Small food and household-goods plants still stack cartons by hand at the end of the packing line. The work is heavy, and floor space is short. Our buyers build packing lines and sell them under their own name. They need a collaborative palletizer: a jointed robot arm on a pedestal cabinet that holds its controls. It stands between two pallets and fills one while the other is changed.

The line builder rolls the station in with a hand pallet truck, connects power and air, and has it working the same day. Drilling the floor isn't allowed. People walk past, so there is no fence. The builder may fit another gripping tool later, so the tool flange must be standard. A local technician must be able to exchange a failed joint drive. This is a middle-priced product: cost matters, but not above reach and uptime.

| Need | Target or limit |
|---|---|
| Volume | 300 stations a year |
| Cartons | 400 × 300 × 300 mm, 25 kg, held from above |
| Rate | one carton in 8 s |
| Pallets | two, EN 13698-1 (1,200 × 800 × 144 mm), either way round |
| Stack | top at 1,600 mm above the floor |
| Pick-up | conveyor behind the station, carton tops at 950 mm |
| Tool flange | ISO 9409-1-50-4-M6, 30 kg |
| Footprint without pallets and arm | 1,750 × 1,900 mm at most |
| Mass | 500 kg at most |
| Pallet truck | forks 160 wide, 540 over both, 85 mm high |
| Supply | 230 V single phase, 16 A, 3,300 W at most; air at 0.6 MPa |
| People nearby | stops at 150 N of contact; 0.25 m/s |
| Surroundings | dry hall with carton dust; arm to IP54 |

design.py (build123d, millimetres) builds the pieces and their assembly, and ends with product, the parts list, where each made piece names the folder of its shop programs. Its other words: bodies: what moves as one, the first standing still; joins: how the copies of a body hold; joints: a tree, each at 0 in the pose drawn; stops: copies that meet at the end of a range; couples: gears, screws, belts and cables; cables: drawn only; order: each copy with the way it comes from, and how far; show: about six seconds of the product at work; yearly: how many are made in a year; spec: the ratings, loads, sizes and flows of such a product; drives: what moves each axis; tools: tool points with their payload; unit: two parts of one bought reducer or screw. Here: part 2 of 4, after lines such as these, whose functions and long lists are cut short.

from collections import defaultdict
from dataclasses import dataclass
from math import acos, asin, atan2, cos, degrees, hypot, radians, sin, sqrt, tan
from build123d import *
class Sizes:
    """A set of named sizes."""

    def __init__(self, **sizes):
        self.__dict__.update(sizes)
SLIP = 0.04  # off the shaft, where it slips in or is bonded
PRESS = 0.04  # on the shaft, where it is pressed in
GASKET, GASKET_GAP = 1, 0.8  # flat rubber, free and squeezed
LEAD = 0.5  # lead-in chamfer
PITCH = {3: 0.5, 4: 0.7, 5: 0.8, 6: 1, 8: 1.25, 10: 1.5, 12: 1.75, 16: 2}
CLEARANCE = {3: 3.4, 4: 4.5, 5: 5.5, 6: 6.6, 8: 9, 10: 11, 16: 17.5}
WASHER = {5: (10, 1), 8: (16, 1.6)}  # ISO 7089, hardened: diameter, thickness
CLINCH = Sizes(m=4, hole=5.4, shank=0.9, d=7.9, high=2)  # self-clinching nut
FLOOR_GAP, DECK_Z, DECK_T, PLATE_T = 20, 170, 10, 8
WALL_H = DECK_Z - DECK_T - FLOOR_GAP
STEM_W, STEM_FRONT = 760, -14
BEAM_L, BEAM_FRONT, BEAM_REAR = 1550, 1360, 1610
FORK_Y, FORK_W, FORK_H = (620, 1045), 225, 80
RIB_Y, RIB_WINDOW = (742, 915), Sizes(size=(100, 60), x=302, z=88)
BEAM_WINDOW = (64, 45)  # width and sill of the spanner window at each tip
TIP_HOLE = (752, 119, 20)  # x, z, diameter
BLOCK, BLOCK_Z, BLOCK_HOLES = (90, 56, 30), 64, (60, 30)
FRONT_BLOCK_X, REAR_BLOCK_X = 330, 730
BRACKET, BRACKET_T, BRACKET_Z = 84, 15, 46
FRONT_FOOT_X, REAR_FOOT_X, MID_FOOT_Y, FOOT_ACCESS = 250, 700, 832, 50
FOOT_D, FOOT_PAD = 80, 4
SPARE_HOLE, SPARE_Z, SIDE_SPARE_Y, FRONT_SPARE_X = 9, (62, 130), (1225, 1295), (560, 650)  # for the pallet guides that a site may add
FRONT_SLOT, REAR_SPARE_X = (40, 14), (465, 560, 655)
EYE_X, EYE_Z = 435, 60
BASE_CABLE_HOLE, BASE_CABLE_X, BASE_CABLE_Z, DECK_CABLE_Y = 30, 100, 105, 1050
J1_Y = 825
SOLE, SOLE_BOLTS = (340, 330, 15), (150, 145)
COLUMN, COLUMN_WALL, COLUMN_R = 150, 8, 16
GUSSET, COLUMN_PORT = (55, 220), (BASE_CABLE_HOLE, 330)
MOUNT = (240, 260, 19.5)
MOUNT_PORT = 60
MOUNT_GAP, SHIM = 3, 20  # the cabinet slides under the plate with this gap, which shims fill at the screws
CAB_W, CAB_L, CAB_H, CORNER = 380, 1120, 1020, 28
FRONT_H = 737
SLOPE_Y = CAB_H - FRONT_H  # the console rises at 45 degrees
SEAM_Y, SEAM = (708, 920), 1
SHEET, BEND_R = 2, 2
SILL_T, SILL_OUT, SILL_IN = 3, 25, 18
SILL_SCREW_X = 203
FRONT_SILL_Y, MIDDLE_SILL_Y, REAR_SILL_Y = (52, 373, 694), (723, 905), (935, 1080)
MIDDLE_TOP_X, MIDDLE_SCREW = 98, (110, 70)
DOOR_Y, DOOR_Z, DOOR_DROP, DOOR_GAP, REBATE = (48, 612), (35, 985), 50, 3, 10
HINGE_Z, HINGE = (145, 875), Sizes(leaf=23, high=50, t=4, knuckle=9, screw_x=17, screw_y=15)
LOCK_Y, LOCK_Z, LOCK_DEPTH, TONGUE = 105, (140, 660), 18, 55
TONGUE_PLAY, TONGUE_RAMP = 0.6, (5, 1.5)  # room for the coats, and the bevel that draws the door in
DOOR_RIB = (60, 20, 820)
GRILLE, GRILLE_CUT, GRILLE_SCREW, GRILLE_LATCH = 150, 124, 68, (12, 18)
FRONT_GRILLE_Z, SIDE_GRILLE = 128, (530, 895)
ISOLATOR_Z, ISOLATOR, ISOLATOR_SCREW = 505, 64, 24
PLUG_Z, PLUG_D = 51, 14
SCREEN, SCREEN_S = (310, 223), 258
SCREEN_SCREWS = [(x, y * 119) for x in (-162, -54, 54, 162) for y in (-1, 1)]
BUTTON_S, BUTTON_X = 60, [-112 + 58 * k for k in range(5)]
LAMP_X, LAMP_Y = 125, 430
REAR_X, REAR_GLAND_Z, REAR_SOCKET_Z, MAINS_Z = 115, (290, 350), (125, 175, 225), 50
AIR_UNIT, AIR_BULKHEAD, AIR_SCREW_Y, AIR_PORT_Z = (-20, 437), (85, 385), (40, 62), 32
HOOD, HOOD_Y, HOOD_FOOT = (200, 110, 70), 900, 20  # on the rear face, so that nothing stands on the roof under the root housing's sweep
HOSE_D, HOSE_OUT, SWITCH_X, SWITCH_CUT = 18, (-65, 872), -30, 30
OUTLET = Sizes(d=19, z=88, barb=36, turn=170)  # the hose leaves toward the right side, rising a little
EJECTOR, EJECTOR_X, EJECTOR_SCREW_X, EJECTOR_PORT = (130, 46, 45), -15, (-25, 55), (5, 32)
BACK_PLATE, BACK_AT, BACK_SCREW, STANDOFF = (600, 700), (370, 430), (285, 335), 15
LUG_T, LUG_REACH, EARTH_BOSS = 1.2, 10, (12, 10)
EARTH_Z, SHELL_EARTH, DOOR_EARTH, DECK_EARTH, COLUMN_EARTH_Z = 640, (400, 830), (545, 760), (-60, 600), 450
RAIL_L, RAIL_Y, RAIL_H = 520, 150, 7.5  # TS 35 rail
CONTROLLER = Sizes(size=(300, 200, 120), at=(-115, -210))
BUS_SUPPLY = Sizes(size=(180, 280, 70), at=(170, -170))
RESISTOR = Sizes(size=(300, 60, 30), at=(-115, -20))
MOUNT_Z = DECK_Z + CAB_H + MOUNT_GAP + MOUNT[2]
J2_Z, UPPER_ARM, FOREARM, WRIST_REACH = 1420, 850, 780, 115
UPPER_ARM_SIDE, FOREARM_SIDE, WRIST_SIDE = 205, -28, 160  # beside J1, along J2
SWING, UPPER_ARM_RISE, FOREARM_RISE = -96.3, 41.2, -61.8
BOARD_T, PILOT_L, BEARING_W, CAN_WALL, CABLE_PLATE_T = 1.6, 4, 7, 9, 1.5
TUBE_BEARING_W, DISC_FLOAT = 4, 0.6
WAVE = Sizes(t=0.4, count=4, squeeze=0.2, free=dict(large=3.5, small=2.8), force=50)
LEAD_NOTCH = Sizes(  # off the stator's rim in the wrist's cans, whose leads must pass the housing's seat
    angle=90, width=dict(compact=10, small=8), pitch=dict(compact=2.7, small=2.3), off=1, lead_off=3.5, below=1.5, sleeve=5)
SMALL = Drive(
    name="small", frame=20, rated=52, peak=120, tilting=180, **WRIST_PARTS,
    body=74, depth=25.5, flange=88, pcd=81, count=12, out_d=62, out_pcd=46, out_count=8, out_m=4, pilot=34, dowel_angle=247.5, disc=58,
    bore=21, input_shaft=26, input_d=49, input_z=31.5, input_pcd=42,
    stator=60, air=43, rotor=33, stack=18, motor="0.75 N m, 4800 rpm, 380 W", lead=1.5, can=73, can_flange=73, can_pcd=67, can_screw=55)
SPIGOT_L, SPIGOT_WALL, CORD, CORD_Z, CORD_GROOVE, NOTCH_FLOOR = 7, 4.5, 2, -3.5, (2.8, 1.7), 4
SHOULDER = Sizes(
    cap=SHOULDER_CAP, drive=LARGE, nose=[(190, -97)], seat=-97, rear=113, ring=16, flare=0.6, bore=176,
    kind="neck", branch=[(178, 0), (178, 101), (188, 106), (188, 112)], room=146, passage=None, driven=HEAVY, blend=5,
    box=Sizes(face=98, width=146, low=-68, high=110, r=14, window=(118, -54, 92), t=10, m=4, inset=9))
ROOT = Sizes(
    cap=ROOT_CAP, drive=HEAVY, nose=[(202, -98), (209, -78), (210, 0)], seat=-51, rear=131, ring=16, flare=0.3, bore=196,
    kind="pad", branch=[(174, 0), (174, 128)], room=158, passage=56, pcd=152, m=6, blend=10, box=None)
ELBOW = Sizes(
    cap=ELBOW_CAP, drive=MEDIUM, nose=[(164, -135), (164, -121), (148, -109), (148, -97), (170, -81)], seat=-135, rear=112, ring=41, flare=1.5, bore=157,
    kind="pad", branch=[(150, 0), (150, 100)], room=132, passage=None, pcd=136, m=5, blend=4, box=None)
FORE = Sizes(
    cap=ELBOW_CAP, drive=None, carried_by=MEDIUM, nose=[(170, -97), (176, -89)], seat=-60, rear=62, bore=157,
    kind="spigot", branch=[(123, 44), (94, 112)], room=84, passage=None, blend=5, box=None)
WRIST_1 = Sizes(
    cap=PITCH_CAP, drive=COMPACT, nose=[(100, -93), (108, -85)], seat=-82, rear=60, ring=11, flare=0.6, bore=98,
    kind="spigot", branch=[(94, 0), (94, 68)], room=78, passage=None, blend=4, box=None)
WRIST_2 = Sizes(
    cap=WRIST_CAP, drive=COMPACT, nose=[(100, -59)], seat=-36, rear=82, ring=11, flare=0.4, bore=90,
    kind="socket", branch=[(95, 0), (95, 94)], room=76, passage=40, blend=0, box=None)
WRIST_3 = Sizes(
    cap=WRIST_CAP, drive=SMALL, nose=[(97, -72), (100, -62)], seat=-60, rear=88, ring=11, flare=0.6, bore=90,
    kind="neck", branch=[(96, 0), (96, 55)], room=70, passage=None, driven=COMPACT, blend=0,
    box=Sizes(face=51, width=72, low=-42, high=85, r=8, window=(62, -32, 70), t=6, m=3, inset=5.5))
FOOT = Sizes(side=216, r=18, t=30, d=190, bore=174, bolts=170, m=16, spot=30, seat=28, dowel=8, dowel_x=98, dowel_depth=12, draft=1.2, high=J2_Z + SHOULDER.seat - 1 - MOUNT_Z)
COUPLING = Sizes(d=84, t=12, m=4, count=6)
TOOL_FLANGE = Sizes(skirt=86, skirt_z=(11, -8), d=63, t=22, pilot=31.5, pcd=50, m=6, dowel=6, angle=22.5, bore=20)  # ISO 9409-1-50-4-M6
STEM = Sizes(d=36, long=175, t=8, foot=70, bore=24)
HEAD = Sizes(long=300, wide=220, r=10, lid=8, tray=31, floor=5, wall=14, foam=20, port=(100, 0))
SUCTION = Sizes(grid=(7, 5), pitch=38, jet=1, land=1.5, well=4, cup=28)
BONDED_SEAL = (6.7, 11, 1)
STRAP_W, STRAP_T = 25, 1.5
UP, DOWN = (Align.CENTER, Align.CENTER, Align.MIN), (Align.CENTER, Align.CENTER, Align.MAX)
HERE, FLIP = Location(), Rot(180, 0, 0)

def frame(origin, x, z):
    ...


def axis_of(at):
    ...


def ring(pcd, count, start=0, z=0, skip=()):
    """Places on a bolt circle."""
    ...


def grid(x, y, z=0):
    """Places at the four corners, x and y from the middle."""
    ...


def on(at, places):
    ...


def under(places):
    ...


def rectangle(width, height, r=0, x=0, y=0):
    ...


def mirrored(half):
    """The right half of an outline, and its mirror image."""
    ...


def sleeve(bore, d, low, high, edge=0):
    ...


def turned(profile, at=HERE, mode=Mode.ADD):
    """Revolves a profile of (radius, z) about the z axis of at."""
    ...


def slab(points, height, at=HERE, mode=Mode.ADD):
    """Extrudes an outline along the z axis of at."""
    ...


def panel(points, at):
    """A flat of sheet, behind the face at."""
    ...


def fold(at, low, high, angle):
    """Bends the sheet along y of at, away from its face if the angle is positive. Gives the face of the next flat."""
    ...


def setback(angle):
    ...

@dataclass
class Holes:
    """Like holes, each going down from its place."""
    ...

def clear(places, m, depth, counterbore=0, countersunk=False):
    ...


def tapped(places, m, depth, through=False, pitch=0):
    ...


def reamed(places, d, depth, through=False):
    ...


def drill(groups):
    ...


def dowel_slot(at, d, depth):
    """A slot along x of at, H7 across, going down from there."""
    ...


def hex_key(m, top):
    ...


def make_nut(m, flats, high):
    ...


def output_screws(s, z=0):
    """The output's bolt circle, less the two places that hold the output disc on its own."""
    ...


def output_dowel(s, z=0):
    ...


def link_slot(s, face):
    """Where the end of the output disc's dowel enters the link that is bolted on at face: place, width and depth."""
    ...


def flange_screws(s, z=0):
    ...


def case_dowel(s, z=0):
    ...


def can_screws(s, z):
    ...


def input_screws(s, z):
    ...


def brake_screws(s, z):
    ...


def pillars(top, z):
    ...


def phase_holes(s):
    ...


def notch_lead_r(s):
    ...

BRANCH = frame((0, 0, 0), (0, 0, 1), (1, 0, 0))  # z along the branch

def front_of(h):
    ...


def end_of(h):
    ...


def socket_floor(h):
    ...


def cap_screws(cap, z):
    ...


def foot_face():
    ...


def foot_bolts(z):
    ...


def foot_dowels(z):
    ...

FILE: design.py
def strap_outline(tube, grow):
    big, small, apart = tube.d / 2 + grow, HOSE_D / 2 + 0.2 + grow, (tube.d + HOSE_D) / 2 + 0.5
    turn = acos((big - small) / apart)
    with BuildSketch() as loop:
        with BuildLine():
            round_tube = ThreePointArc((big * cos(turn), big * sin(turn)), (-big, 0), (big * cos(turn), -big * sin(turn)))
            round_hose = ThreePointArc((apart + small * cos(turn), small * sin(turn)), (apart + small, 0), (apart + small * cos(turn), -small * sin(turn)))
            Line(round_tube @ 0, round_hose @ 0)
            Line(round_tube @ 1, round_hose @ 1)
        make_face()
    return loop.sketch


def make_strap(tube):
    with BuildPart() as strap:
        extrude(strap_outline(tube, STRAP_T), STRAP_W / 2, both=True)
        extrude(strap_outline(tube, 0), STRAP_W / 2, both=True, mode=Mode.SUBTRACT)
    return strap.part


# ================================================================ tool
def tool_screws(z, turn=0):
    return ring(TOOL_FLANGE.pcd, 4, TOOL_FLANGE.angle + turn, z)


def tool_dowel(z):
    return ring(TOOL_FLANGE.pcd, 1, TOOL_FLANGE.angle + 45, z)


def tool_flange_profile():
    f, (top, step) = TOOL_FLANGE, TOOL_FLANGE.skirt_z
    return [(f.pilot / 2, -f.t, -LEAD), (f.d / 2, -f.t, -1), (f.d / 2, step), (f.skirt / 2, step, -4), (f.skirt / 2, top, -LEAD), (SMALL.body / 2 + 1, top), (SMALL.body / 2 + 1, 0),
            (SMALL.pilot / 2, 0, -LEAD), (SMALL.pilot / 2, -PILOT_L - 3), (f.bore / 2, -PILOT_L - 3), (f.bore / 2, 6 - f.t), (f.pilot / 2, 6 - f.t)]


def tool_flange_holes():
    f = TOOL_FLANGE
    return [clear(under(output_screws(SMALL, -f.t)), SMALL.out_m, f.t, counterbore=f.t - SMALL.wall), tapped(under(tool_screws(-f.t)), f.m, 10),
            reamed(under(tool_dowel(-f.t)), f.dowel, 7)]


def make_tool_flange():
    with BuildPart() as flange:
        turned(tool_flange_profile())
        drill(tool_flange_holes())
        dowel_slot(*link_slot(SMALL, HERE))
    return flange.part


def stem_profile():
    pilot, top = (TOOL_FLANGE.pilot - SLIP) / 2, TOOL_FLANGE.d / 2
    return [(STEM.bore / 2, -STEM.long), (STEM.foot / 2, -STEM.long, -LEAD), (STEM.foot / 2, STEM.t - STEM.long), (STEM.d / 2, STEM.t - STEM.long), (STEM.d / 2, -STEM.t), (top, -STEM.t),
            (top, 0, -LEAD), (pilot, 0), (pilot, PILOT_L, -LEAD), (STEM.bore / 2, PILOT_L)]


def stem_holes():
    f = TOOL_FLANGE
    return [clear(tool_screws(0), f.m, STEM.t), tapped(under(tool_screws(-STEM.long, 45)), f.m, STEM.t, through=True),
            Holes(under(tool_screws(-STEM.long)), 11, STEM.t)]  # the last let the key reach the upper screws


def stem_slot():
    return *tool_dowel(0), TOOL_FLANGE.dowel, STEM.t


def make_stem():
    with BuildPart() as stem:
        turned(stem_profile())
        drill(stem_holes())
        dowel_slot(*stem_slot())
    return stem.part


def lid_screws(z):
    x, y = (HEAD.long - HEAD.wall) / 2, (HEAD.wide - HEAD.wall) / 2
    return grid(x - 3, y - 3, z) + grid(x / 3, y, z) + [Pos(side * x, 0, z) for side in (-1, 1)]


def suction_holes(z):
    (across, deep), pitch = SUCTION.grid, SUCTION.pitch
    return [Pos((i - (across - 1) / 2) * pitch, (j - (deep - 1) / 2) * pitch, z) for i in range(across) for j in range(deep)]


def head_room():
    return rectangle(HEAD.long - 2 * HEAD.wall, HEAD.wide - 2 * HEAD.wall, 16)


def stem_screws_in_lid(z):
    return ring(TOOL_FLANGE.pcd, 4, 45, z)


def head_lid_holes():
    return [clear(lid_screws(HEAD.lid), 5, HEAD.lid), clear(stem_screws_in_lid(HEAD.lid), TOOL_FLANGE.m, HEAD.lid), tapped([Pos(*HEAD.port, HEAD.lid)], 16, HEAD.lid, through=True, pitch=1.5)]


def make_head_lid():
    with BuildPart() as lid:
        slab(rectangle(HEAD.long, HEAD.wide, HEAD.r), HEAD.lid)
        drill(head_lid_holes())
    return lid.part


def make_head_gasket():
    with BuildPart() as gasket:
        slab(rectangle(HEAD.long, HEAD.wide, HEAD.r), GASKET)
        slab(head_room(), GASKET, mode=Mode.SUBTRACT)
        drill([clear(lid_screws(GASKET), 5, GASKET)])
    return gasket.part


def head_tray_holes():
    return [tapped(lid_screws(HEAD.tray), 5, 15), Holes(suction_holes(HEAD.floor), SUCTION.well, HEAD.floor - SUCTION.land), Holes(under(suction_holes(0)), SUCTION.jet, SUCTION.land)]


def make_head_tray():
    """The vacuum chamber. Each jet passes the air that its cup draws through a carton's board, and limits the loss of a cup that a small carton leaves open."""
    with BuildPart() as tray:
        slab(rectangle(HEAD.long, HEAD.wide, HEAD.r), HEAD.tray)
        slab(head_room(), HEAD.tray, Pos(0, 0, HEAD.floor), Mode.SUBTRACT)
        drill(head_tray_holes())
    return tray.part


def make_foam_pad():
    with BuildPart() as pad:
        slab(rectangle(HEAD.long, HEAD.wide, HEAD.r), HEAD.foam)
        drill([Holes(suction_holes(HEAD.foam), SUCTION.cup, HEAD.foam)])
    return pad.part


def make_bonded_seal():
    bore, d, t = BONDED_SEAL
    with BuildPart() as seal:
        turned(sleeve(bore, d, 0, t))
    return seal.part


def make_hose_tail():
    with BuildPart() as tail:
        add(make_nut(11, 22, 7))
        turned([(5.5, -HEAD.lid), (8, -HEAD.lid, -LEAD), (8, 7), (7, 7), (7, 32, -1), (5.5, 32)])
    return tail.part


# ================================================================ base: the walls have their outer face on z = 0 and their lower edge on y = 0
FRONT_FEET = [(side * FRONT_FOOT_X, STEM_FRONT + PLATE_T + BRACKET / 2) for side in (-1, 1)]
MIDDLE_FEET = [(side * (STEM_W / 2 - PLATE_T - BRACKET / 2), MID_FOOT_Y) for side in (-1, 1)]
REAR_FEET = [(side * REAR_FOOT_X, BEAM_REAR - PLATE_T - BRACKET / 2) for side in (-1, 1)]


def sill_screws(rows, z):
    return [Pos(side * SILL_SCREW_X, y, z) for side in (-1, 1) for y in rows]


def sole_bolts(z):
    return [Pos(i * SOLE_BOLTS[0], j * SOLE_BOLTS[1], z) for i in (-1, 0, 1) for j in (-1, 0, 1) if i or j]


def deck_holes():
    return [tapped(sill_screws(FRONT_SILL_Y + MIDDLE_SILL_Y + REAR_SILL_Y, DECK_T), 6, DECK_T, through=True), tapped(on(Pos(0, J1_Y), sole_bolts(DECK_T)), 10, DECK_T, through=True)]


def make_deck():
    with BuildPart() as deck:
        slab(mirrored([(STEM_W / 2, STEM_FRONT, 2), (STEM_W / 2, BEAM_FRONT), (BEAM_L / 2, BEAM_FRONT, 2), (BEAM_L / 2, BEAM_REAR, 2)]), DECK_T)
        drill([Holes([Pos(*foot, DECK_T) for foot in FRONT_FEET], FOOT_ACCESS, DECK_T), Holes([Pos(BASE_CABLE_X, DECK_CABLE_Y, DECK_T)], BASE_CABLE_HOLE, DECK_T), *deck_holes()])
    return deck.part


def block_screws(z):
    return grid(BLOCK_HOLES[0] / 2, BLOCK_HOLES[1] / 2, z)


def wall_block_holes(x):
    return [tapped([Pos(side * x, BLOCK_Z - FLOOR_GAP) * at for side in (-1, 1) for at in block_screws(0)], 6, PLATE_T, through=True)]


def both_sides(places):
    return [side * x for side in (-1, 1) for x in places]


def spare_holes(along, levels):
    return Holes([Pos(x, z - FLOOR_GAP) for x in along for z in levels], SPARE_HOLE, PLATE_T)


def make_stem_front():
    with BuildPart() as wall:
        slab(rectangle(STEM_W, WALL_H, y=WALL_H / 2), -PLATE_T)
        drill(wall_block_holes(FRONT_BLOCK_X))
    return wall.part


def make_stem_side():
    with BuildPart() as wall:
        slab([(STEM_FRONT + PLATE_T, 0), (BEAM_FRONT, 0), (BEAM_FRONT, WALL_H), (STEM_FRONT + PLATE_T, WALL_H)], -PLATE_T)
        for y in FORK_Y:
            slab(rectangle(FORK_W, 2 * FORK_H, 10, x=y), -PLATE_T, mode=Mode.SUBTRACT)
        drill([spare_holes(SIDE_SPARE_Y, SPARE_Z)])
    return wall.part


def make_stem_rib():
    """Its windows let a spanner reach the middle feet's lock nuts from the fork notches."""
    with BuildPart() as rib:
        slab(rectangle(STEM_W - 2 * PLATE_T, WALL_H, y=WALL_H / 2), -PLATE_T)
        for side in (-1, 1):
            slab(rectangle(*RIB_WINDOW.size, 10, side * RIB_WINDOW.x, RIB_WINDOW.z - FLOOR_GAP), -PLATE_T, mode=Mode.SUBTRACT)
    return rib.part


def beam_front_holes():
    return [tapped([Pos(side * EYE_X, EYE_Z - FLOOR_GAP) for side in (-1, 1)], 12, PLATE_T, through=True, pitch=1)]


def make_beam_front():
    with BuildPart() as wall:
        slab(rectangle(BEAM_L, WALL_H, y=WALL_H / 2), -PLATE_T)
        for x in both_sides([sum(FRONT_SPARE_X) / 2]):
            slab(rectangle(*FRONT_SLOT, 5, x, sum(SPARE_Z) / 2 - FLOOR_GAP), -PLATE_T, mode=Mode.SUBTRACT)
        drill([Holes([Pos(BASE_CABLE_X, BASE_CABLE_Z - FLOOR_GAP)], BASE_CABLE_HOLE, PLATE_T), spare_holes(both_sides(FRONT_SPARE_X), SPARE_Z), *beam_front_holes()])
    return wall.part


def make_beam_rear():
    with BuildPart() as wall:
        slab(rectangle(BEAM_L, WALL_H, y=WALL_H / 2), -PLATE_T)
        drill([Holes([Pos(side * TIP_HOLE[0], TIP_HOLE[1] - FLOOR_GAP) for side in (-1, 1)], TIP_HOLE[2], PLATE_T), spare_holes(both_sides(REAR_SPARE_X), [TIP_HOLE[1]]), *wall_block_holes(REAR_BLOCK_X)])
    return wall.part


def make_beam_end():
    front, rear, (width, sill) = BEAM_FRONT + PLATE_T, BEAM_REAR - PLATE_T, BEAM_WINDOW
    with BuildPart() as wall:
        slab([(front, 0), (rear, 0), (rear, sill), (rear - width, sill, 4), (rear - width, WALL_H), (front, WALL_H)], -PLATE_T)
    return wall.part


def foot_bracket_holes():
    return [tapped([Pos(0, 0, BRACKET_T)], 16, BRACKET_T, through=True)]


def make_foot_bracket():
    with BuildPart() as bracket:
        slab(rectangle(BRACKET, BRACKET), BRACKET_T)
        drill(foot_bracket_holes())
    return bracket.part


def anchor_block_holes():
    return [clear(block_screws(BLOCK[2]), 6, BLOCK[2], counterbore=7)]


def make_anchor_block():
    """A pad on the end of the base; it carries no load of the arm."""
    with BuildPart() as block:
        slab(rectangle(*BLOCK[:2], 3), BLOCK[2])
        drill(anchor_block_holes())
    return block.part


def make_levelling_foot():
    """Its hexagon lies in the gap under the base's walls."""
    with BuildPart() as foot:
        turned([(0, FOOT_PAD), (FOOT_D / 2, FOOT_PAD), (FOOT_D / 2, 8), (14, 11), (8, 11), (8, 105, -1), (0, 105)])
        with Locations((0, 0, 11)):
            add(make_nut(8, 17, 8))
        hex_key(12, 105)
    return foot.part


def make_foot_pad():
    """Six of these, at a friction of 0.6, hold 1800 N m about J1."""
    with BuildPart() as pad:
        turned(sleeve(0, FOOT_D - 2, 0, FOOT_PAD))
    return pad.part


def make_photo_eye():
    with BuildPart() as eye:
        turned([(0, 0), (6, 0, -LEAD), (6, -45), (5, -45), (5, -55), (0, -55)])
    return eye.part


# ================================================================ pedestal, about J1 but for the mounting plate
COLUMN_L = CAB_H + MOUNT_GAP - SOLE[2]


def sole_holes():
    return [Holes(sole_bolts(SOLE[2]), 12, SOLE[2])]


def make_sole():
    with BuildPart() as sole:
        slab(rectangle(*SOLE[:2], 10), SOLE[2])
        drill(sole_holes())
    return sole.part


def column_front(z):
    return frame((0, -COLUMN / 2, z), (1, 0, 0), (0, -1, 0))


def column_holes():
    return [Holes([column_front(COLUMN_PORT[1])], COLUMN_PORT[0], COLUMN_WALL)]


def make_column():
    with BuildPart() as column:
        slab(rectangle(COLUMN, COLUMN, COLUMN_R), COLUMN_L)
        slab(rectangle(COLUMN - 2 * COLUMN_WALL, COLUMN - 2 * COLUMN_WALL, COLUMN_R - COLUMN_WALL), COLUMN_L, mode=Mode.SUBTRACT)
        drill(column_holes())
    return column.part


def make_gusset():
    out, high = GUSSET
    with BuildPart() as gusset:
        slab([(0, 0, -12), (out, 0), (out, 15), (12, high), (0, high)], PLATE_T)
    return gusset.part


def middle_roof_screws(z):
    return grid(*MIDDLE_SCREW, z)


def mount_plate_holes():
    middle = Pos(0, sum(SEAM_Y) / 2 - J1_Y)
    return [tapped(foot_bolts(MOUNT[2]), FOOT.m, MOUNT[2], through=True), reamed(foot_dowels(MOUNT[2]), FOOT.dowel, MOUNT[2], through=True),
            tapped(under(on(middle, middle_roof_screws(0))), 5, 9)]


def make_mount_plate():
    with BuildPart() as plate:
        slab(rectangle(*MOUNT[:2], 10), MOUNT[2])
        drill([Holes([Pos(0, 0, MOUNT[2])], MOUNT_PORT, MOUNT[2]), *mount_plate_holes()])
    return plate.part


def make_shim():
    with BuildPart() as shim:
        slab(rectangle(SHIM, SHIM, 2), MOUNT_GAP)
        slab(rectangle(SHIM, CLEARANCE[5], 2, x=(CLEARANCE[5] - SHIM) / 2), MOUNT_GAP, mode=Mode.SUBTRACT)
    return shim.part


# ================================================================ cabinet: each face has z outward and y upward
HALF, FLAT, ROOF_UNDER = CAB_W / 2, CAB_W / 2 - CORNER, CAB_H - SHEET
EAVE = FRONT_H - SHEET * sqrt(2)  # the console's underside, above the front face
CHAMFER_W = CORNER * sqrt(2) - 2 * setback(45)
FRONT = frame((0, 0, 0), (1, 0, 0), (0, -1, 0))
REAR = frame((0, CAB_L, 0), (-1, 0, 0), (0, 1, 0))
RIGHT = frame((HALF, 0, 0), (0, 1, 0), (1, 0, 0))
LEFT = frame((-HALF, 0, 0), (0, -1, 0), (-1, 0, 0))
ROOF = Pos(0, 0, CAB_H)
CONSOLE = frame((0, 0, FRONT_H), (1, 0, 0), (0, -1, 1))
BACK = frame((HALF - 2 * SHEET - STANDOFF, *BACK_AT), (0, -1, 0), (-1, 0, 0))
FRONT_END, REAR_START = SEAM_Y[0] - SEAM / 2, SEAM_Y[1] + SEAM / 2
FRONT_GRILLE_AT, SIDE_GRILLE_AT, ISOLATOR_AT = FRONT * Pos(0, FRONT_GRILLE_Z), RIGHT * Pos(*SIDE_GRILLE), FRONT * Pos(0, ISOLATOR_Z)
PLUG_AT = [frame((side * (FLAT + CORNER / 2), CORNER / 2, PLUG_Z), (1, side, 0), (side, -1, 0)) for side in (-1, 1)]
HINGE_AT = [LEFT * Pos(DOOR_GAP / 2 - DOOR_Y[1], z, HINGE.knuckle / 2) for z in HINGE_Z]
LOCK_AT = [LEFT * Pos(-LOCK_Y, z) for z in LOCK_Z]
BUTTON_AT = [CONSOLE * Pos(x, BUTTON_S) for x in BUTTON_X]
LAMP_AT = [ROOF * Pos(side * LAMP_X, LAMP_Y) for side in (-1, 1)]
GLAND_AT = [REAR * Pos(side * REAR_X, z) for side in (-1, 1) for z in REAR_GLAND_Z] + [REAR * Pos(-REAR_X, MAINS_Z)]
SOCKET_AT = [REAR * Pos(side * REAR_X, z) for side in (-1, 1) for z in REAR_SOCKET_Z]
AIR_UNIT_AT, BULKHEAD_AT = REAR * Pos(*AIR_UNIT), REAR * Pos(*AIR_BULKHEAD)
HOOD_AT, EJECTOR_AT = REAR * Pos(0, HOOD_Y), REAR * Pos(EJECTOR_X, HOSE_OUT[1])
OUTLET_AT = REAR * Pos(*HOSE_OUT) * Rot(0, 0, OUTLET.turn)
SWITCH_AT = frame((-SWITCH_X, HOOD[1] / 2, HOOD[2] / 2 + 3), (1, 0, 0), (0, 1, 0))  # on the hood's top, read from behind the station

INSIDE = Pos(0, 0, -SHEET) * FLIP

SHELL_EARTH_AT, DOOR_EARTH_AT = RIGHT * Pos(*SHELL_EARTH) * INSIDE, LEFT * Pos(-DOOR_EARTH[0], DOOR_EARTH[1]) * INSIDE
MIDDLE_EARTH_AT, REAR_EARTH_AT = RIGHT * Pos(0, EARTH_Z) * INSIDE, REAR * Pos(0, EARTH_Z) * INSIDE


def pierced(places, d):
    return Holes(places, d, SHEET)


def turned_about(at, side):
    """The edge of a face on that side, with x pointing off it and y still upward when multiplied by side."""
    return at * Rot(0, 0, 0 if side > 0 else 180)


def wall_flat(at, side, points):
    panel([(x, side * y, *r) for x, y, *r in points], at)


def make_front_shell():
    """Front face, both chamfers and the right side, in one sheet."""
    edge, ridge = FLAT - setback(45), ROOF_UNDER - EAVE
    shoulder, start = EAVE + CORNER - setback(45) / sqrt(2), CORNER + setback(45)
    with BuildPart() as shell:
        panel([(-edge, SILL_T), (edge, SILL_T), (edge, EAVE), (-edge, EAVE)], FRONT)
        for side in (-1, 1):
            at = fold(turned_about(FRONT, side) * Pos(edge, 0), *sorted((side * SILL_T, side * EAVE)), 45)
            wall_flat(at, side, [(0, SILL_T), (CHAMFER_W, SILL_T), (CHAMFER_W, shoulder), (0, EAVE)])
            at = fold(at * Pos(CHAMFER_W, 0), *sorted((side * SILL_T, side * shoulder)), 45)
            end = (FRONT_END if side > 0 else DOOR_Y[0]) - start
            top = [(end, ROOF_UNDER), (ridge - start, ROOF_UNDER, BEND_R)] if side > 0 else [(end, EAVE + DOOR_Y[0])]
            wall_flat(at, side, [(0, SILL_T), (end, SILL_T), *top, (4, EAVE + start + 4), (0, shoulder)])
        for at in (FRONT_GRILLE_AT, SIDE_GRILLE_AT):
            slab(rectangle(GRILLE_CUT, GRILLE_CUT, 2), -SHEET, at, Mode.SUBTRACT)
            drill([pierced(on(at, grid(GRILLE_SCREW, GRILLE_SCREW)), CLEARANCE[4])])
        drill([pierced([ISOLATOR_AT], 12), pierced(on(ISOLATOR_AT, grid(ISOLATOR_SCREW, ISOLATOR_SCREW)), CLEARANCE[4]), pierced(PLUG_AT, PLUG_D)])
    return shell.part


def door_outline(grow):
    (front, rear), (low, high), slope = (DOOR_Y[0] - grow, DOOR_Y[1] + grow), (DOOR_Z[0] - grow, DOOR_Z[1] + grow), EAVE - DOOR_DROP + grow * sqrt(2)
    return [(-front, slope + front), (slope - high, high), (-rear, high), (-rear, low), (-front, low)]


def hinge_screws(side, z):
    return [Pos(side * HINGE.screw_x, y * HINGE.screw_y, z) for y in (-1, 1)]


def hinge_nuts(side):
    return [at * place for at in HINGE_AT for place in hinge_screws(side, -HINGE.knuckle / 2)]


def make_door_frame():
    with BuildPart() as wall:
        panel([(-DOOR_Y[0], SILL_T), (-FRONT_END, SILL_T), (-FRONT_END, ROOF_UNDER), (EAVE - ROOF_UNDER, ROOF_UNDER, BEND_R), (-DOOR_Y[0], EAVE + DOOR_Y[0]), *door_outline(0)], LEFT)
        drill([pierced(hinge_nuts(-1), CLINCH.hole)])
    return wall.part


def make_door_rebate():
    """Spot-welded behind the opening; the door shuts on it and the locks hook behind it."""
    with BuildPart() as rebate:
        panel(door_outline(REBATE), LEFT * Pos(0, 0, -SHEET))
        slab(door_outline(-REBATE), -SHEET, LEFT * Pos(0, 0, -SHEET), Mode.SUBTRACT)
    return rebate.part


def make_door():
    with BuildPart() as door:
        panel([(*point, 2) for point in door_outline(-DOOR_GAP)], LEFT)
        drill([pierced(LOCK_AT, 22.3), pierced(hinge_nuts(1), CLINCH.hole)])
    return door.part


def make_door_rib():
    (wide, deep, long), edge = DOOR_RIB, DOOR_RIB[0] / 2 - setback(90)
    with BuildPart() as rib:
        panel(rectangle(2 * edge, long), HERE)
        for side in (-1, 1):
            at = fold(turned_about(HERE, side) * Pos(edge, 0), -long / 2, long / 2, 90)
            panel(rectangle(deep - setback(90), long, x=(deep - setback(90)) / 2), at)
    return rib.part


def make_console():
    """The roof of the front section, bent down into the desk."""
    start, long, corner = SLOPE_Y + setback(45), SLOPE_Y * sqrt(2) - setback(45) + SHEET, CORNER * sqrt(2)
    with BuildPart() as console:
        panel([(-HALF, start), (HALF, start), (HALF, FRONT_END), (-HALF, FRONT_END)], ROOF)
        at = fold(ROOF * Pos(0, start) * Rot(0, 0, -90), -HALF, HALF, 45)
        panel([(0, -HALF), (long - corner, -HALF), (long, -FLAT), (long, FLAT), (long - corner, HALF), (0, HALF)], at)
        slab(rectangle(*SCREEN, 2, y=SCREEN_S), -SHEET, CONSOLE, Mode.SUBTRACT)
        drill([pierced(BUTTON_AT + LAMP_AT, 22.3), pierced([CONSOLE * Pos(x, SCREEN_S + y) for x, y in SCREEN_SCREWS], CLEARANCE[3])])
    return console.part


def make_front_sill():
    out, inner = HALF + SILL_OUT, HALF - SILL_IN
    with BuildPart() as sill:
        slab(mirrored([(inner - 20, SILL_IN), (inner, SILL_IN + 20), (inner, FRONT_END), (out, FRONT_END), (out, CORNER, 5), (HALF, CORNER), (FLAT, 0)]), SILL_T)
        drill([clear(sill_screws(FRONT_SILL_Y, SILL_T), 6, SILL_T)])
    return sill.part


def make_middle_panel():
    """One side of the pedestal's bay, about the bay's middle."""
    half, top, low = (SEAM_Y[1] - SEAM_Y[0] - SEAM) / 2, CAB_H - setback(90), SHEET + BEND_R
    with BuildPart() as side:
        panel([(-half, low), (half, low), (half, top), (-half, top)], RIGHT)
        at = fold(RIGHT * Pos(0, top) * Rot(0, 0, 90), -half, half, 90)
        panel(rectangle(roof := HALF - setback(90) - MIDDLE_TOP_X, 2 * half, x=roof / 2), at)
        at = fold(RIGHT * Pos(0, low) * Rot(0, 0, -90), -half, half, -90)
        panel(rectangle(SILL_OUT - BEND_R, 2 * half, x=(SILL_OUT - BEND_R) / 2), at)
        drill([pierced([Pos(SILL_SCREW_X, y - sum(SEAM_Y) / 2, SHEET) for y in MIDDLE_SILL_Y], CLEARANCE[6]), pierced(middle_roof_screws(CAB_H)[2:], CLEARANCE[5])])
    return side.part


def air_unit_screws(z):
    return [Pos(0, y, z) for y in AIR_SCREW_Y]


def rear_shell_nuts():
    return on(AIR_UNIT_AT, air_unit_screws(0)) + on(HOOD_AT, hood_screws(0)) + on(EJECTOR_AT, ejector_screws(0))


def make_rear_shell():
    edge, long, high = FLAT - setback(45), CAB_L - CORNER - setback(45) - REAR_START, ROOF_UNDER - SILL_T
    with BuildPart() as shell:
        middle = REAR * Pos(0, SILL_T + high / 2)
        panel(rectangle(2 * edge, high), middle)
        for side in (-1, 1):
            at = fold(turned_about(middle, side) * Pos(edge, 0), -high / 2, high / 2, 45)
            panel(rectangle(CHAMFER_W, high, x=CHAMFER_W / 2), at)
            at = fold(at * Pos(CHAMFER_W, 0), -high / 2, high / 2, 45)
            panel(rectangle(long, high, x=long / 2), at)
        drill([pierced(GLAND_AT + [BULKHEAD_AT], 20.3), pierced(SOCKET_AT, 16.3), pierced([REAR * Pos(EJECTOR_PORT[0], HOSE_OUT[1])], EJECTOR_PORT[1]),
               pierced(rear_shell_nuts(), CLINCH.hole)])
    return shell.part


def hood_screws(z):
    return grid(HOOD[0] / 2 + HOOD_FOOT - 7, HOOD[1] / 2 - 20, z)


def ejector_screws(z):
    return [Pos(x, 0, z) for x in EJECTOR_SCREW_X]


def make_rear_roof():
    with BuildPart() as roof:
        panel(mirrored([(HALF, REAR_START), (HALF, CAB_L - CORNER, 4), (FLAT, CAB_L, 4)]), ROOF)
    return roof.part


def make_rear_sill():
    out, inner = HALF + SILL_OUT, HALF - SILL_IN
    with BuildPart() as sill:
        slab(mirrored([(inner - 20, CAB_L - SILL_IN), (inner, CAB_L - SILL_IN - 20), (inner, REAR_START), (out, REAR_START), (out, CAB_L + SILL_OUT, 45)]), SILL_T)
        drill([clear(sill_screws(REAR_SILL_Y, SILL_T), 6, SILL_T)])
    return sill.part


def make_hood():
    """Covers the ejector on the cabinet's rear face."""
    (x, y, high), top = (HOOD[0] / 2 - setback(90), HOOD[1] / 2 - setback(90), HOOD[2]), Pos(0, 0, HOOD[2])
    with BuildPart() as hood:
        panel(rectangle(2 * x, 2 * y), top)
        for side in (-1, 1):
            at = fold(top * Rot(0, 0, side * 90) * Pos(y, 0), -x, x, 90)
            panel(rectangle(high - setback(90), 2 * x, x=(high - setback(90)) / 2), at)
            at = fold(turned_about(top, side) * Pos(x, 0), -y, y, 90)
            panel(rectangle(drop := high - 2 * setback(90), 2 * y, x=drop / 2), at)
            at = fold(at * Pos(drop, 0), -y, y, -90)
            panel(rectangle(HOOD_FOOT - BEND_R, 2 * y, x=(HOOD_FOOT - BEND_R) / 2), at)
        slab(rectangle(SWITCH_CUT, SWITCH_CUT), -SHEET, SWITCH_AT, Mode.SUBTRACT)
        drill([pierced([Pos(HOSE_OUT[0], HOSE_OUT[1] - HOOD_Y, high)], 25), pierced(hood_screws(SHEET), CLEARANCE[4])])
    return hood.part


def unit_screws(unit, z):
    return grid(unit.size[0] / 2 - 20, unit.size[1] / 2 + 8, z)


def rail_screws(z):
    return [Pos(k * (RAIL_L / 2 - 20), 0, z) for k in (-1, 0, 1)]


EARTH_AT = Pos(BACK_SCREW[0] - 20, RAIL_Y + 110)


def back_plate_nuts():
    places = [Pos(*unit.at) * at for unit in (CONTROLLER, BUS_SUPPLY, RESISTOR) for at in unit_screws(unit, 0)]
    return places + on(Pos(0, RAIL_Y), rail_screws(0)) + [EARTH_AT]


def make_back_plate():
    with BuildPart() as plate:
        panel(rectangle(*BACK_PLATE, 5), HERE)
        drill([pierced(grid(*BACK_SCREW), 8), pierced(back_plate_nuts(), CLINCH.hole)])
    return plate.part


# ================================================================ bought fittings: the panel's face is z = 0
def make_standoff():
    with BuildPart() as boss:
        turned(sleeve(0, 16, 0, STANDOFF))
        drill([Holes([Pos(0, 0, STANDOFF)], 6, 12)])
    return boss.part


def make_grille(deep):
    """A louvred filter frame; the deep one holds a fan."""
    with BuildPart() as grille:
        slab(rectangle(GRILLE, GRILLE, 4), 10)
        chamfer(grille.faces().sort_by(Axis.Z)[-1].edges(), 2)
        slab(rectangle(GRILLE_CUT - 1, GRILLE_CUT - 1, 3), -deep)
        slab(rectangle(GRILLE_CUT - 8, GRILLE_CUT - 8, 3), -deep - 4, Pos(0, 0, 4), Mode.SUBTRACT)
        with Locations(*(Pos(0, (k - 7) * 8.2, 10) for k in range(15))):
            Box(GRILLE - 24, 3.6, 6.5, align=DOWN, mode=Mode.SUBTRACT)
        slab(rectangle(*GRILLE_LATCH, 2, (GRILLE - GRILLE_LATCH[0]) / 2 - 4, (GRILLE_LATCH[1] - GRILLE) / 2 + 2), 2.5, Pos(0, 0, 9))  # the slide that frees the louvre
        slab(rectangle(16, 8, 2, 30, -GRILLE / 2), 4, Pos(0, 0, 6), Mode.SUBTRACT)  # a nail's notch
        if deep > 25:
            turned(sleeve(0, 44, -deep, 25 - deep))
            with Locations(Pos(0, 0, -deep), Pos(0, 0, -deep) * Rot(0, 0, 90)):
                Box(GRILLE_CUT - 4, 6, 4, align=UP)
        drill([Holes(under(grid(GRILLE_SCREW, GRILLE_SCREW)), 4, 9)])
    return grille.part


def make_isolator_plate():
    with BuildPart() as plate:
        slab(rectangle(ISOLATOR, ISOLATOR, 4), 8)
        drill([Holes([Pos(0, 0, 8)], 8, 8), clear(grid(ISOLATOR_SCREW, ISOLATOR_SCREW, 8), 4, 8)])
    return plate.part


def make_isolator_knob():
    with BuildPart() as knob:
        turned([(0, -12), (4, -12), (4, 8), (24, 8), (24, 17, -2), (0, 17)])
        slab(rectangle(14, 50, 5), 22, Pos(0, 0, 15))
    return knob.part


def make_isolator_body():
    with BuildPart() as body:
        slab(rectangle(60, 60, 3), -65)
        drill([Holes([HERE], 8, 12), Holes(grid(ISOLATOR_SCREW, ISOLATOR_SCREW), 4, 11)])
    return body.part


def make_screen():
    with BuildPart() as screen:
        slab(rectangle(SCREEN[0] - 1, SCREEN[1] - 1, 2), -47)
        slab(rectangle(SCREEN[0] + 26, SCREEN[1] + 27, 4), -8, Pos(0, 0, -SHEET))
        slab(rectangle(SCREEN[0] - 36, SCREEN[1] - 36), -0.6, mode=Mode.SUBTRACT)
        drill([Holes([Pos(x, y, -SHEET) for x, y in SCREEN_SCREWS], 3, 7)])
    return screen.part


def make_panel_part(head, thread, long, bore=0):
    """A head on the panel, and a threaded barrel through it."""
    with BuildPart() as part:
        turned([(bore / 2, -long), (thread / 2 - 1, -long), (thread / 2 - 1, -12), (thread / 2, -11), (thread / 2, 0), *head, (bore / 2, head[-1][1])])
    return part.part


def make_push_button():
    return make_panel_part([(12.5, 0), (12.5, 2.5, -1), (8.5, 2.5), (8.5, 1.5), (8, 1.5), (8, 3.5)], 22, 38)


def make_stop_button():
    return make_panel_part([(13, 0), (13, 8), (9, 8), (9, 13), (16, 13), (16, 25, 5), (6, 25)], 22, 45)


def make_usb_socket():
    with BuildPart() as socket:
        add(make_panel_part([(14, 0), (14, 9, -1), (6, 9)], 22, 25))
        slab(rectangle(10, 44, y=-30), 3)  # the rubber cap's tether
        slab(rectangle(22, 22, 9, y=-50), 6)
    return socket.part


def make_lamp_base():
    return make_panel_part([(25, 0), (25, 24), (6, 24)], 22, 20)


def make_lamp_dome():
    with BuildPart() as dome:
        turned([(0, 24), (25, 24), (25, 50, 23), (0, 50)])
    return dome.part


def make_round_socket():
    return make_panel_part([(10, 0), (10, 2), (8, 2), (8, 9), (6.5, 9), (6.5, 4)], 16, 16)


def make_gland():
    with BuildPart() as gland:
        add(make_panel_part([(11, 0), (11, 24, 4), (6, 24)], 20, 13, 11))
        add(make_nut(11, 25, 6))
    return gland.part


def make_bulkhead():
    with BuildPart() as elbow:
        add(make_panel_part([(9, 0), (9, AIR_PORT_Z + 9, 3), (3, AIR_PORT_Z + 9)], 20, 22))
        add(make_nut(10, 25, 6))
    return elbow.part


def make_hole_plug():
    with BuildPart() as plug:
        turned([(0, -5), (PLUG_D / 2 + 0.1, -5, -0.6), (PLUG_D / 2 + 0.1, 0), (9, 0), (9, 1.5, -1), (0, 1.5)])
    return plug.part


def make_grommet():
    with BuildPart() as grommet:
        turned([(OUTLET.d / 2, -4), (14, -4, -1), (14, -SHEET), (12.5, -SHEET), (12.5, 0), (15, 0), (15, 3, -1), (OUTLET.d / 2, 3)])
    return grommet.part


def make_air_unit():
    """Filter-regulator with its gauge, and lubricator, on one bracket."""
    with BuildPart() as unit:
        slab(rectangle(24, 94, 3, y=25), 3)
        slab(rectangle(16, 30), AIR_PORT_Z)
        turned(sleeve(0, 18, -100, AIR_BULKHEAD[0] - AIR_UNIT[0] + 9, 2), Pos(0, 0, AIR_PORT_Z) * Rot(0, 90, 0))
        turned(sleeve(7, 12, -122, -100, 1), Pos(0, 0, AIR_PORT_Z) * Rot(0, 90, 0))  # plug for the air line's coupler
        for x in (-30, 30):
            slab(rectangle(48, 48, 5, x=x), 46, Pos(0, 0, AIR_PORT_Z - 23))
            turned([(0, -135), (5, -135), (5, -120), (20, -120, 10), (20, 0), (11, 0), (11, 45, 5), (0, 45)], Pos(x, 0, AIR_PORT_Z) * Rot(-90, 0, 0))
        turned(sleeve(0, 40, AIR_PORT_Z + 23, AIR_PORT_Z + 45, 2), Pos(-30, 0))
        drill([clear(air_unit_screws(3), 4, 3)])
    return unit.part


def make_air_knob():
    with BuildPart() as knob:
        turned([(11, 24), (18, 24), (17, 88, -3), (0, 88), (0, 45), (11, 45)], Pos(-30, 0, AIR_PORT_Z) * Rot(-90, 0, 0))
    return knob.part


def make_air_valve():
    """The slide that shuts the inlet and vents the machine."""
    with BuildPart() as valve:
        turned(sleeve(18, 27, -92, -62, 2), Pos(0, 0, AIR_PORT_Z) * Rot(0, 90, 0))
    return valve.part


def make_ejector():
    with BuildPart() as ejector:
        slab(rectangle(*EJECTOR[:2], 3), EJECTOR[2])
        turned(sleeve(10, 14, EJECTOR[2], EJECTOR[2] + 20), Pos(HOSE_OUT[0] - EJECTOR_X, 0))
        drill([clear(ejector_screws(EJECTOR[2]), 4, EJECTOR[2])])
    return ejector.part


def make_hose_elbow():
    """Pushes onto the ejector's spigot, through the hood."""
    spigot, level = EJECTOR[2] + 20, Pos(0, 0, OUTLET.z) * Rot(0, 90, 0)
    with BuildPart() as elbow:
        turned([(0, spigot - 14), (OUTLET.d / 2, spigot - 14, -1), (OUTLET.d / 2, OUTLET.z + 9, 1.5), (0, OUTLET.z + 9)])
        turned(sleeve(0, 14, 0, OUTLET.barb, 1), level)
        turned([(0, 0), (7 - PRESS / 2, 0), (7 - PRESS / 2, spigot), (6, spigot), (6, OUTLET.z + 6), (0, OUTLET.z + 6)], mode=Mode.SUBTRACT)
        turned(sleeve(0, 11, 0, OUTLET.barb), level, Mode.SUBTRACT)
    return elbow.part


def make_vacuum_switch():
    with BuildPart() as switch:
        slab(rectangle(SWITCH_CUT + 6, SWITCH_CUT + 6, 2), 6)
        slab(rectangle(SWITCH_CUT, SWITCH_CUT), -25)
        slab(rectangle(22, 12, y=4), -0.6, Pos(0, 0, 6), Mode.SUBTRACT)
    return switch.part


def make_hinge_leaf(side):
    """side -1: the frame's leaf, with the end knuckles and the pin; 1: the door's."""
    knuckle, third, along = HINGE.knuckle / 2, HINGE.high / 6, Rot(-90, 0, 0)
    spans = [(-third, third)] if side > 0 else [(-3 * third, -third - 0.1), (third + 0.1, 3 * third)]
    with BuildPart() as leaf:
        slab(rectangle(HINGE.leaf - knuckle - 0.3, HINGE.high, 1, x=side * (HINGE.leaf + knuckle + 0.3) / 2), HINGE.t, Pos(0, 0, -knuckle))
        for low, high in spans:
            turned(sleeve(0, HINGE.knuckle, low, high), along)
            slab(rectangle(8, high - low - 2, x=side * 4, y=(low + high) / 2), HINGE.t, Pos(0, 0, -knuckle))
        turned(sleeve(0, 4 + 0.1 * (side > 0), -3 * third, 3 * third), along, Mode.SUBTRACT if side > 0 else Mode.ADD)
        drill([clear(hinge_screws(side, HINGE.t - knuckle), 4, HINGE.t)])
    return leaf.part


def make_lock_barrel():
    return make_panel_part([(14, 0), (14, 5, -1.5), (8, 5), (8, 1)], 22, LOCK_DEPTH - 0.1, 12)


def make_lock_spindle():
    with BuildPart() as spindle:
        turned([(0, -LOCK_DEPTH), (5.95, -LOCK_DEPTH), (5.95, 1.05), (7.9, 1.05), (7.9, 4.5), (0, 4.5)])
        slab(rectangle(8, 8), -2.9, Pos(0, 0, -LOCK_DEPTH))
        slab(rectangle(2.5, 11), -2.5, Pos(0, 0, 4.5), Mode.SUBTRACT)
        drill([Holes(under([Pos(0, 0, -LOCK_DEPTH - 3)]), 5, 10)])
    return spindle.part


def make_lock_tongue():
    hub, tip, (run, drop) = -LOCK_DEPTH, -2 * SHEET - TONGUE_PLAY, TONGUE_RAMP
    with BuildPart() as tongue:
        slab([(-10, hub), (-10, hub - 3), (24, hub - 3), (24, tip - 3), (TONGUE, tip - 3), (TONGUE, tip, -1), (21, tip), (21, hub)], 18, Pos(0, 9) * Rot(90, 0, 0))
        for side in (-1, 1):
            slab([(side * 9, tip), (side * (9 - run), tip), (side * 9, tip - drop)], TONGUE, frame((0, 0, 0), (0, 1, 0), (1, 0, 0)), Mode.SUBTRACT)
        slab(rectangle(8.1, 8.1), -3, Pos(0, 0, hub), Mode.SUBTRACT)
    return tongue.part


def make_earth_boss():
    d, high = EARTH_BOSS
    with BuildPart() as boss:
        turned(sleeve(0, d, 0, high))
        drill([Holes([Pos(0, 0, high)], 4, high - 1)])
    return boss.part


def make_earth_lug():
    """A ring terminal on a toothed washer, its barrel bent up."""
    with BuildPart() as lug:
        slab(rectangle(17, 8, 3, x=4.5), LUG_T)
        turned(sleeve(0, 5, 0, 12), Pos(LUG_REACH, 0))
        drill([Holes([Pos(0, 0, LUG_T)], 4.3, LUG_T)])
    return lug.part


def make_base_grommet():
    with BuildPart() as grommet:
        turned([(11, -PLATE_T), (BASE_CABLE_HOLE / 2 + 0.2, -PLATE_T, -1), (BASE_CABLE_HOLE / 2 + 0.2, 0), (18, 0), (18, 3, -1), (11, 3)])
    return grommet.part


def make_rail():
    """TS 35 x 7.5, EN 60715."""
    with BuildPart() as rail:
        slab(mirrored([(13.5, 0), (13.5, RAIL_H - 1), (17.5, RAIL_H - 1), (17.5, RAIL_H), (12.5, RAIL_H), (12.5, 1)]), RAIL_L, frame((-RAIL_L / 2, 0, 0), (0, 1, 0), (1, 0, 0)))
        drill([clear(rail_screws(1), 4, 1)])
    return rail.part


def make_rail_unit(unit):
    wide, high, deep = unit.size
    with BuildPart() as case:
        latch = [(16, RAIL_H), (16, 26), (17.5, 26), (17.5, RAIL_H - 1), (16.7, RAIL_H - 1), (16.7, 4), (17.7, 1.5), (19, 1.5), (19, 26), (21, 26), (21, 3)]  # springs over the rail's lip
        slab(mirrored([*latch, (high / 2, 3), (high / 2, 0.7 * deep), (22, 0.7 * deep), (22, deep)]), wide, frame((-wide / 2, 0, 0), (0, 1, 0), (1, 0, 0)))
    return case.part


def make_plate_unit(unit):
    wide, high, deep = unit.size
    with BuildPart() as case:
        slab(rectangle(wide, high + 32), 2)
        slab(rectangle(wide, high), deep)
        drill([clear(unit_screws(unit, 2), 4, 2)])
    return case.part


# ================================================================ where the links stand
FOOT_AT = Pos(0, J1_Y, MOUNT_Z)
SHOULDER_AT = Pos(0, J1_Y, J2_Z) * Rot(0, 0, SWING)
LEVEL = SHOULDER_AT * frame((0, 0, 0), (0, -1, 0), (1, 0, 0))  # x outward, y down, z along J2
ROOT_AT = LEVEL * Pos(0, 0, UPPER_ARM_SIDE) * Rot(0, 0, -UPPER_ARM_RISE)
ELBOW_AT = ROOT_AT * Pos(UPPER_ARM, 0, 0) * Rot(0, 0, 180)
FORE_AT = ROOT_AT * Pos(UPPER_ARM, 0, FOREARM_SIDE - UPPER_ARM_SIDE) * Rot(0, 0, UPPER_ARM_RISE - FOREARM_RISE) * FLIP
WRIST_1_AT = FORE_AT * Pos(FOREARM, 0, 0) * Rot(0, 0, 180)
WRIST = FORE_AT * Pos(FOREARM, 0, FOREARM_SIDE - WRIST_SIDE) * Rot(0, 0, -FOREARM_RISE)  # x outward, y up, z toward the forearm
WRIST_2_AT = WRIST * frame((0, 0, 0), (0, 0, 1), (-1, 0, 0))
WRIST_3_AT = WRIST * frame((WRIST_REACH, 0, 0), (-1, 0, 0), (0, 1, 0))
TOOL_AT = WRIST_3_AT * Pos(0, 0, WRIST_3.seat - SMALL.mate) * Rot(0, 0, 180 - TOOL_FLANGE.angle)
STEM_AT = TOOL_AT * Pos(0, 0, -TOOL_FLANGE.t)
LID_AT = STEM_AT * Rot(0, 0, TOOL_FLANGE.angle) * Pos(0, 0, -STEM.long - HEAD.lid)
TRAY_AT = LID_AT * Pos(0, 0, -GASKET_GAP - HEAD.tray)
CAB = Pos(0, 0, DECK_Z)
SQUEEZED = Pos(0, 0, (GASKET_GAP - GASKET) / 2)


def branch_end(at, h):
    return at * BRANCH * Pos(0, 0, end_of(h))


# each joint: its housing and the body of that; the face that its output bolts to and the body of that
JOINTS = [
    Sizes(name="J1", h=SHOULDER, at=SHOULDER_AT, body="shoulder", mate=FOOT_AT * Pos(0, 0, foot_face()), other="base", speed=120),
    Sizes(name="J2", h=ROOT, at=ROOT_AT, body="upper arm", mate=branch_end(SHOULDER_AT, SHOULDER), other="shoulder", speed=120),
    Sizes(name="J3", h=ELBOW, at=ELBOW_AT, body="upper arm", mate=FORE_AT * Pos(0, 0, FORE.seat) * FLIP, other="forearm", speed=140),
    Sizes(name="J4", h=WRIST_1, at=WRIST_1_AT, body="forearm", mate=WRIST_2_AT * BRANCH * Pos(0, 0, socket_floor(WRIST_2) + COUPLING.t), other="wrist 1", speed=180),
    Sizes(name="J5", h=WRIST_2, at=WRIST_2_AT, body="wrist 1", mate=branch_end(WRIST_3_AT, WRIST_3), other="wrist 2", speed=180),
    Sizes(name="J6", h=WRIST_3, at=WRIST_3_AT, body="wrist 2", mate=TOOL_AT, other="tool", speed=180)]
for joint in JOINTS:
    joint.s, joint.seat, joint.rotor = joint.h.drive, joint.at * Pos(0, 0, joint.h.seat), joint.name + " rotor"
    joint.out = joint.mate * Pos(0, 0, joint.s.mate)
J1, J2, J3, J4, J5, J6 = JOINTS

# ================================================================ the copies, in their order of assembly
PLACES, BODIES, JOINS, EARTHS, FASTENERS = defaultdict(list), defaultdict(list), [], [], {}
STANDARD = {"Cap": "ISO4762", "Button": "ISO7380", "Flat": "ISO10642"}


def xyz(vector):
    return [round(v, 6) + 0.0 for v in vector]


def bought(name, what, material, finish, grams, threads=()):
    return {name: {"bought": what, "material": material, "finish": finish, "grams": grams, **({"threads": list(threads)} if threads else {})}}


def thread(d, pitch, start, end, male=False, at=HERE):
    return {"male": male, "d": d, "pitch": pitch, "from": xyz((at * Pos(0, 0, start)).position), "to": xyz((at * Pos(0, 0, end)).position)}


def copies(body, name, *places):
    names = []
    for at in places:
        PLACES[name].append(at)
        names.append(f"{name}-{len(PLACES[name])}")
    BODIES[body] += names
    return names


def join(how, one, *others):
    JOINS.extend([one, other, how] for other in others)


class Order:
    """Steps of assembly. A way is a place, whose z axis it follows."""

    def __init__(self, name=None):
        self.name, self.steps = name, []

    def put(self, names, way=None, travel=0, **more):
        self.steps.append({"put": names, **({"from": xyz(axis_of(way)), "travel": travel} if way else {}), **more})
        return names

    def fit(self, body, name, places, way=None, travel=0, **more):
        names = self.put(copies(body, name, *(places if isinstance(places, list) else [places])), way, travel, **more)
        return names if isinstance(places, list) else names[0]

    def add(self, group, way, travel):
        self.steps.append({"group": group.name, "steps": group.steps})
        self.put(["@" + group.name], way, travel)

    def screws(self, body, kind, m, length, places, travel=0, round_about=None):
        """Screws that stand round about a place, under something, come in from the side."""
        name = f"{kind} screw M{m}x{length}"
        if kind == "Sems":
            what = f"socket head cap screw M{m} x {length}, class 12.9, with a captive hardened washer {WASHER[m][0]} x {WASHER[m][1]}"
            FASTENERS.update(bought(name, what, "alloy steel", "blackened steel", round(m * m * (length + 2.7 * m) / 180, 1), [thread(m, PITCH[m], 0, WASHER[m][1] - length, male=True)]))
        else:
            FASTENERS[name] = {"bought": f"{STANDARD[kind]} M{m}x{length}"}
        if round_about:
            aside = lambda at: axis_of(at).cross(at.position - round_about.position).cross(axis_of(at)).normalized() * 400
            return [self.fit(body, name, at, path=[xyz(axis_of(at) * (travel or length + 5)), xyz(aside(at))]) for at in places]
        ways = defaultdict(list)
        for at in places:
            ways[tuple(round(v, 3) + 0.0 for v in axis_of(at))].append(at)
        return [screw for alike in ways.values() for screw in self.fit(body, name, alike, alike[0], travel or length + 5)]

    def dowels(self, body, d, length, places, way, recess=0):
        FASTENERS[f"Dowel {d}x{length}"] = {"bought": f"ISO2338 {d}x{length}"}
        return self.fit(body, f"Dowel {d}x{length}", places, way, length + recess + 10)

    def clinch(self, body, sheet, places):
        """Presses nuts into a sheet from behind."""
        backs = [at * Pos(0, 0, -SHEET) * FLIP for at in places]
        join("press", sheet, *self.fit(body, "Clinch nut", backs, backs[0], 5))

    def earth(self, body, piece, at):
        """A boss that is welded on and left bare, with the lug of an earth wire."""
        top = at * Pos(0, 0, EARTH_BOSS[1])
        join("weld", piece, self.fit(body, "Earth boss", at, at, 15))
        self.fit(body, "Earth lug", top, at, 15)
        self.screws(body, "Button", 4, 8, [top * Pos(0, 0, LUG_T)])
        EARTHS.append((body, top))

    def panel_parts(self, body, name, places, nut, nut_t):
        for at in places:
            part = self.fit(body, name, at, at, 60)
            self.fit(body, nut, at * Pos(0, 0, -SHEET - nut_t), at * FLIP, 50)
        return part

def build_drive(j):
    """A drive is stacked on its reducer at the bench, and slides into its housing as one. It is replaced as one, too."""
    s, seat, out, size, kit, top = j.s, j.seat, j.out, ", " + j.s.name, ", " + j.s.kit, ", " + j.s.top.name
    drive, back = Order(j.name + " drive"), j.seat * FLIP
    j.output, j.input = copies(j.other, "Reducer output" + size, out) + copies(j.rotor, "Reducer input" + size, seat)
    drive.put(copies(j.body, "Reducer case" + size, seat) + [j.output, j.input])
    shaft = drive.fit(j.rotor, "Rotor shaft" + size, seat, seat, 20)
    drive.screws(j.rotor, "Cap", s.input_m, 2 * s.shaft_t + 2, on(seat, input_screws(s, s.input_z + s.shaft_t)))
    j.magnets = drive.fit(j.rotor, "Motor rotor" + size, seat, seat, 120)
    at = seat * Pos(0, 0, s.bearing_z)
    inner, _ = drive.put(copies(j.rotor, "Bearing inner ring" + kit, at) + copies(j.body, "Bearing outer ring" + kit, at), seat, 50)
    motor = Order(j.name + " motor")
    can = motor.fit(j.body, "Motor can" + size, seat)
    j.stator = motor.fit(j.body, "Motor stator" + size, seat, back, 100)
    sleeves = phase_holes(s) or [Rot(0, 0, LEAD_NOTCH.angle) * Pos(notch_lead_r(s), 0, s.brake_z)]
    join("press", can, *(motor.fit(j.body, "Lead sleeve" + size, at, at, 15) for at in on(seat, sleeves)))
    drive.add(motor, seat, 130)
    drive.screws(j.body, "Cap", s.can_m, s.can_screw, on(seat, can_screws(s, s.depth + s.can_t)))
    drive.fit(j.body, "Wave washer" + top, seat * Pos(0, 0, s.hub_z - WAVE.squeeze / 2), seat, 45)
    drive.put(copies(j.body, "Brake body" + kit, seat) + copies(j.rotor, "Brake disc" + kit, seat), seat, 45)
    drive.screws(j.body, "Cap", s.brake_m, s.brake_screw, on(seat, brake_screws(s, s.pillar_z)))
    motor_ring = drive.fit(j.rotor, "Motor encoder ring" + kit, seat * Pos(0, 0, s.reader_z - 5), seat, 20)
    at = seat * Pos(0, 0, s.reader_z - 1 - TUBE_BEARING_W)
    race, _ = drive.put(copies(j.rotor, "Tube bearing outer ring" + top, at) + copies(j.other, "Tube bearing inner ring" + top, at), seat, 20)
    output = Order(j.name + " output")
    disc = output.fit(j.other, "Output disc" + size, out)
    long = {6: 24, 3: 14}[s.dowel]
    dowel = output.dowels(j.other, s.dowel, long, on(out, output_dowel(s, 1.5 * s.dowel - s.out - long)), back)
    tube = output.fit(j.other, "Wire tube" + kit, out, seat, 30)
    guards = [output.fit(j.other, "Wire guard" + kit, at, at, 15) for at in (out * Pos(0, 0, s.tube_z[0]) * FLIP, out * Pos(0, 0, s.tube_z[1]))]
    drive.add(output, back, s.tube_z[1] + s.out + 15)
    drive.screws(j.other, "Flat", s.out_m, s.disc_screw, on(out, under(ring(s.out_pcd, 2, z=0.1 - s.mate))))
    drive.fit(j.body, "Pillar", on(seat, pillars(s.top, s.pillar_z)), seat, 20)
    drive.fit(j.body, "Encoder reader" + top, seat * Pos(0, 0, s.reader_z), seat, 25)
    output_ring = drive.fit(j.other, "Output encoder ring" + kit, out * Pos(0, 0, s.ring_z), seat, 25)
    drive.fit(j.body, "Pillar", on(seat, pillars(s.top, s.reader_z + BOARD_T)), seat, 20)
    join("glue", shaft, j.magnets, motor_ring)
    join("glue", can, j.stator)
    join("glue", tube, disc, output_ring)
    join("press", shaft, inner, race)
    join("press", tube, *guards)
    join("press", disc, *dowel)
    return drive


def fit_drive(order, j, housing):
    s, back = j.s, j.seat * FLIP
    join("press", housing, *order.dowels(j.body, s.case_dowel, 4 * s.case_dowel, on(j.seat, case_dowel(s, -2.5 * s.case_dowel)), back, j.h.seat - front_of(j.h)))
    order.add(build_drive(j), back, s.tube_z[1] + j.h.seat - front_of(j.h) + 10)
    order.screws(j.body, "Cap", s.m, s.screw, on(j.seat, under(flange_screws(s, -s.flange_t))), 80)


def bolt_output(order, j, travel, wall=0, kind="Sems"):
    s, wall = j.s, wall or j.s.wall
    order.screws(j.other, kind, s.out_m, s.out_screw + wall - s.wall + (wall > s.wall), on(j.mate, under(output_screws(s, -wall))), travel)


def close(order, body, at, h, name):
    cap, at = Order(f"{name} {len(PLACES[name]) + 1} with seal"), at * Pos(0, 0, h.rear)
    cap.fit(body, name, at)
    cap.fit(body, name + " seal", at * Pos(0, 0, CORD_Z), in_place="opened")
    order.add(cap, at, 30)
    order.screws(body, "Cap", h.cap.m, 2 * h.cap.m + NOTCH_FLOOR, on(at, cap_screws(h.cap, NOTCH_FLOOR)), 40)
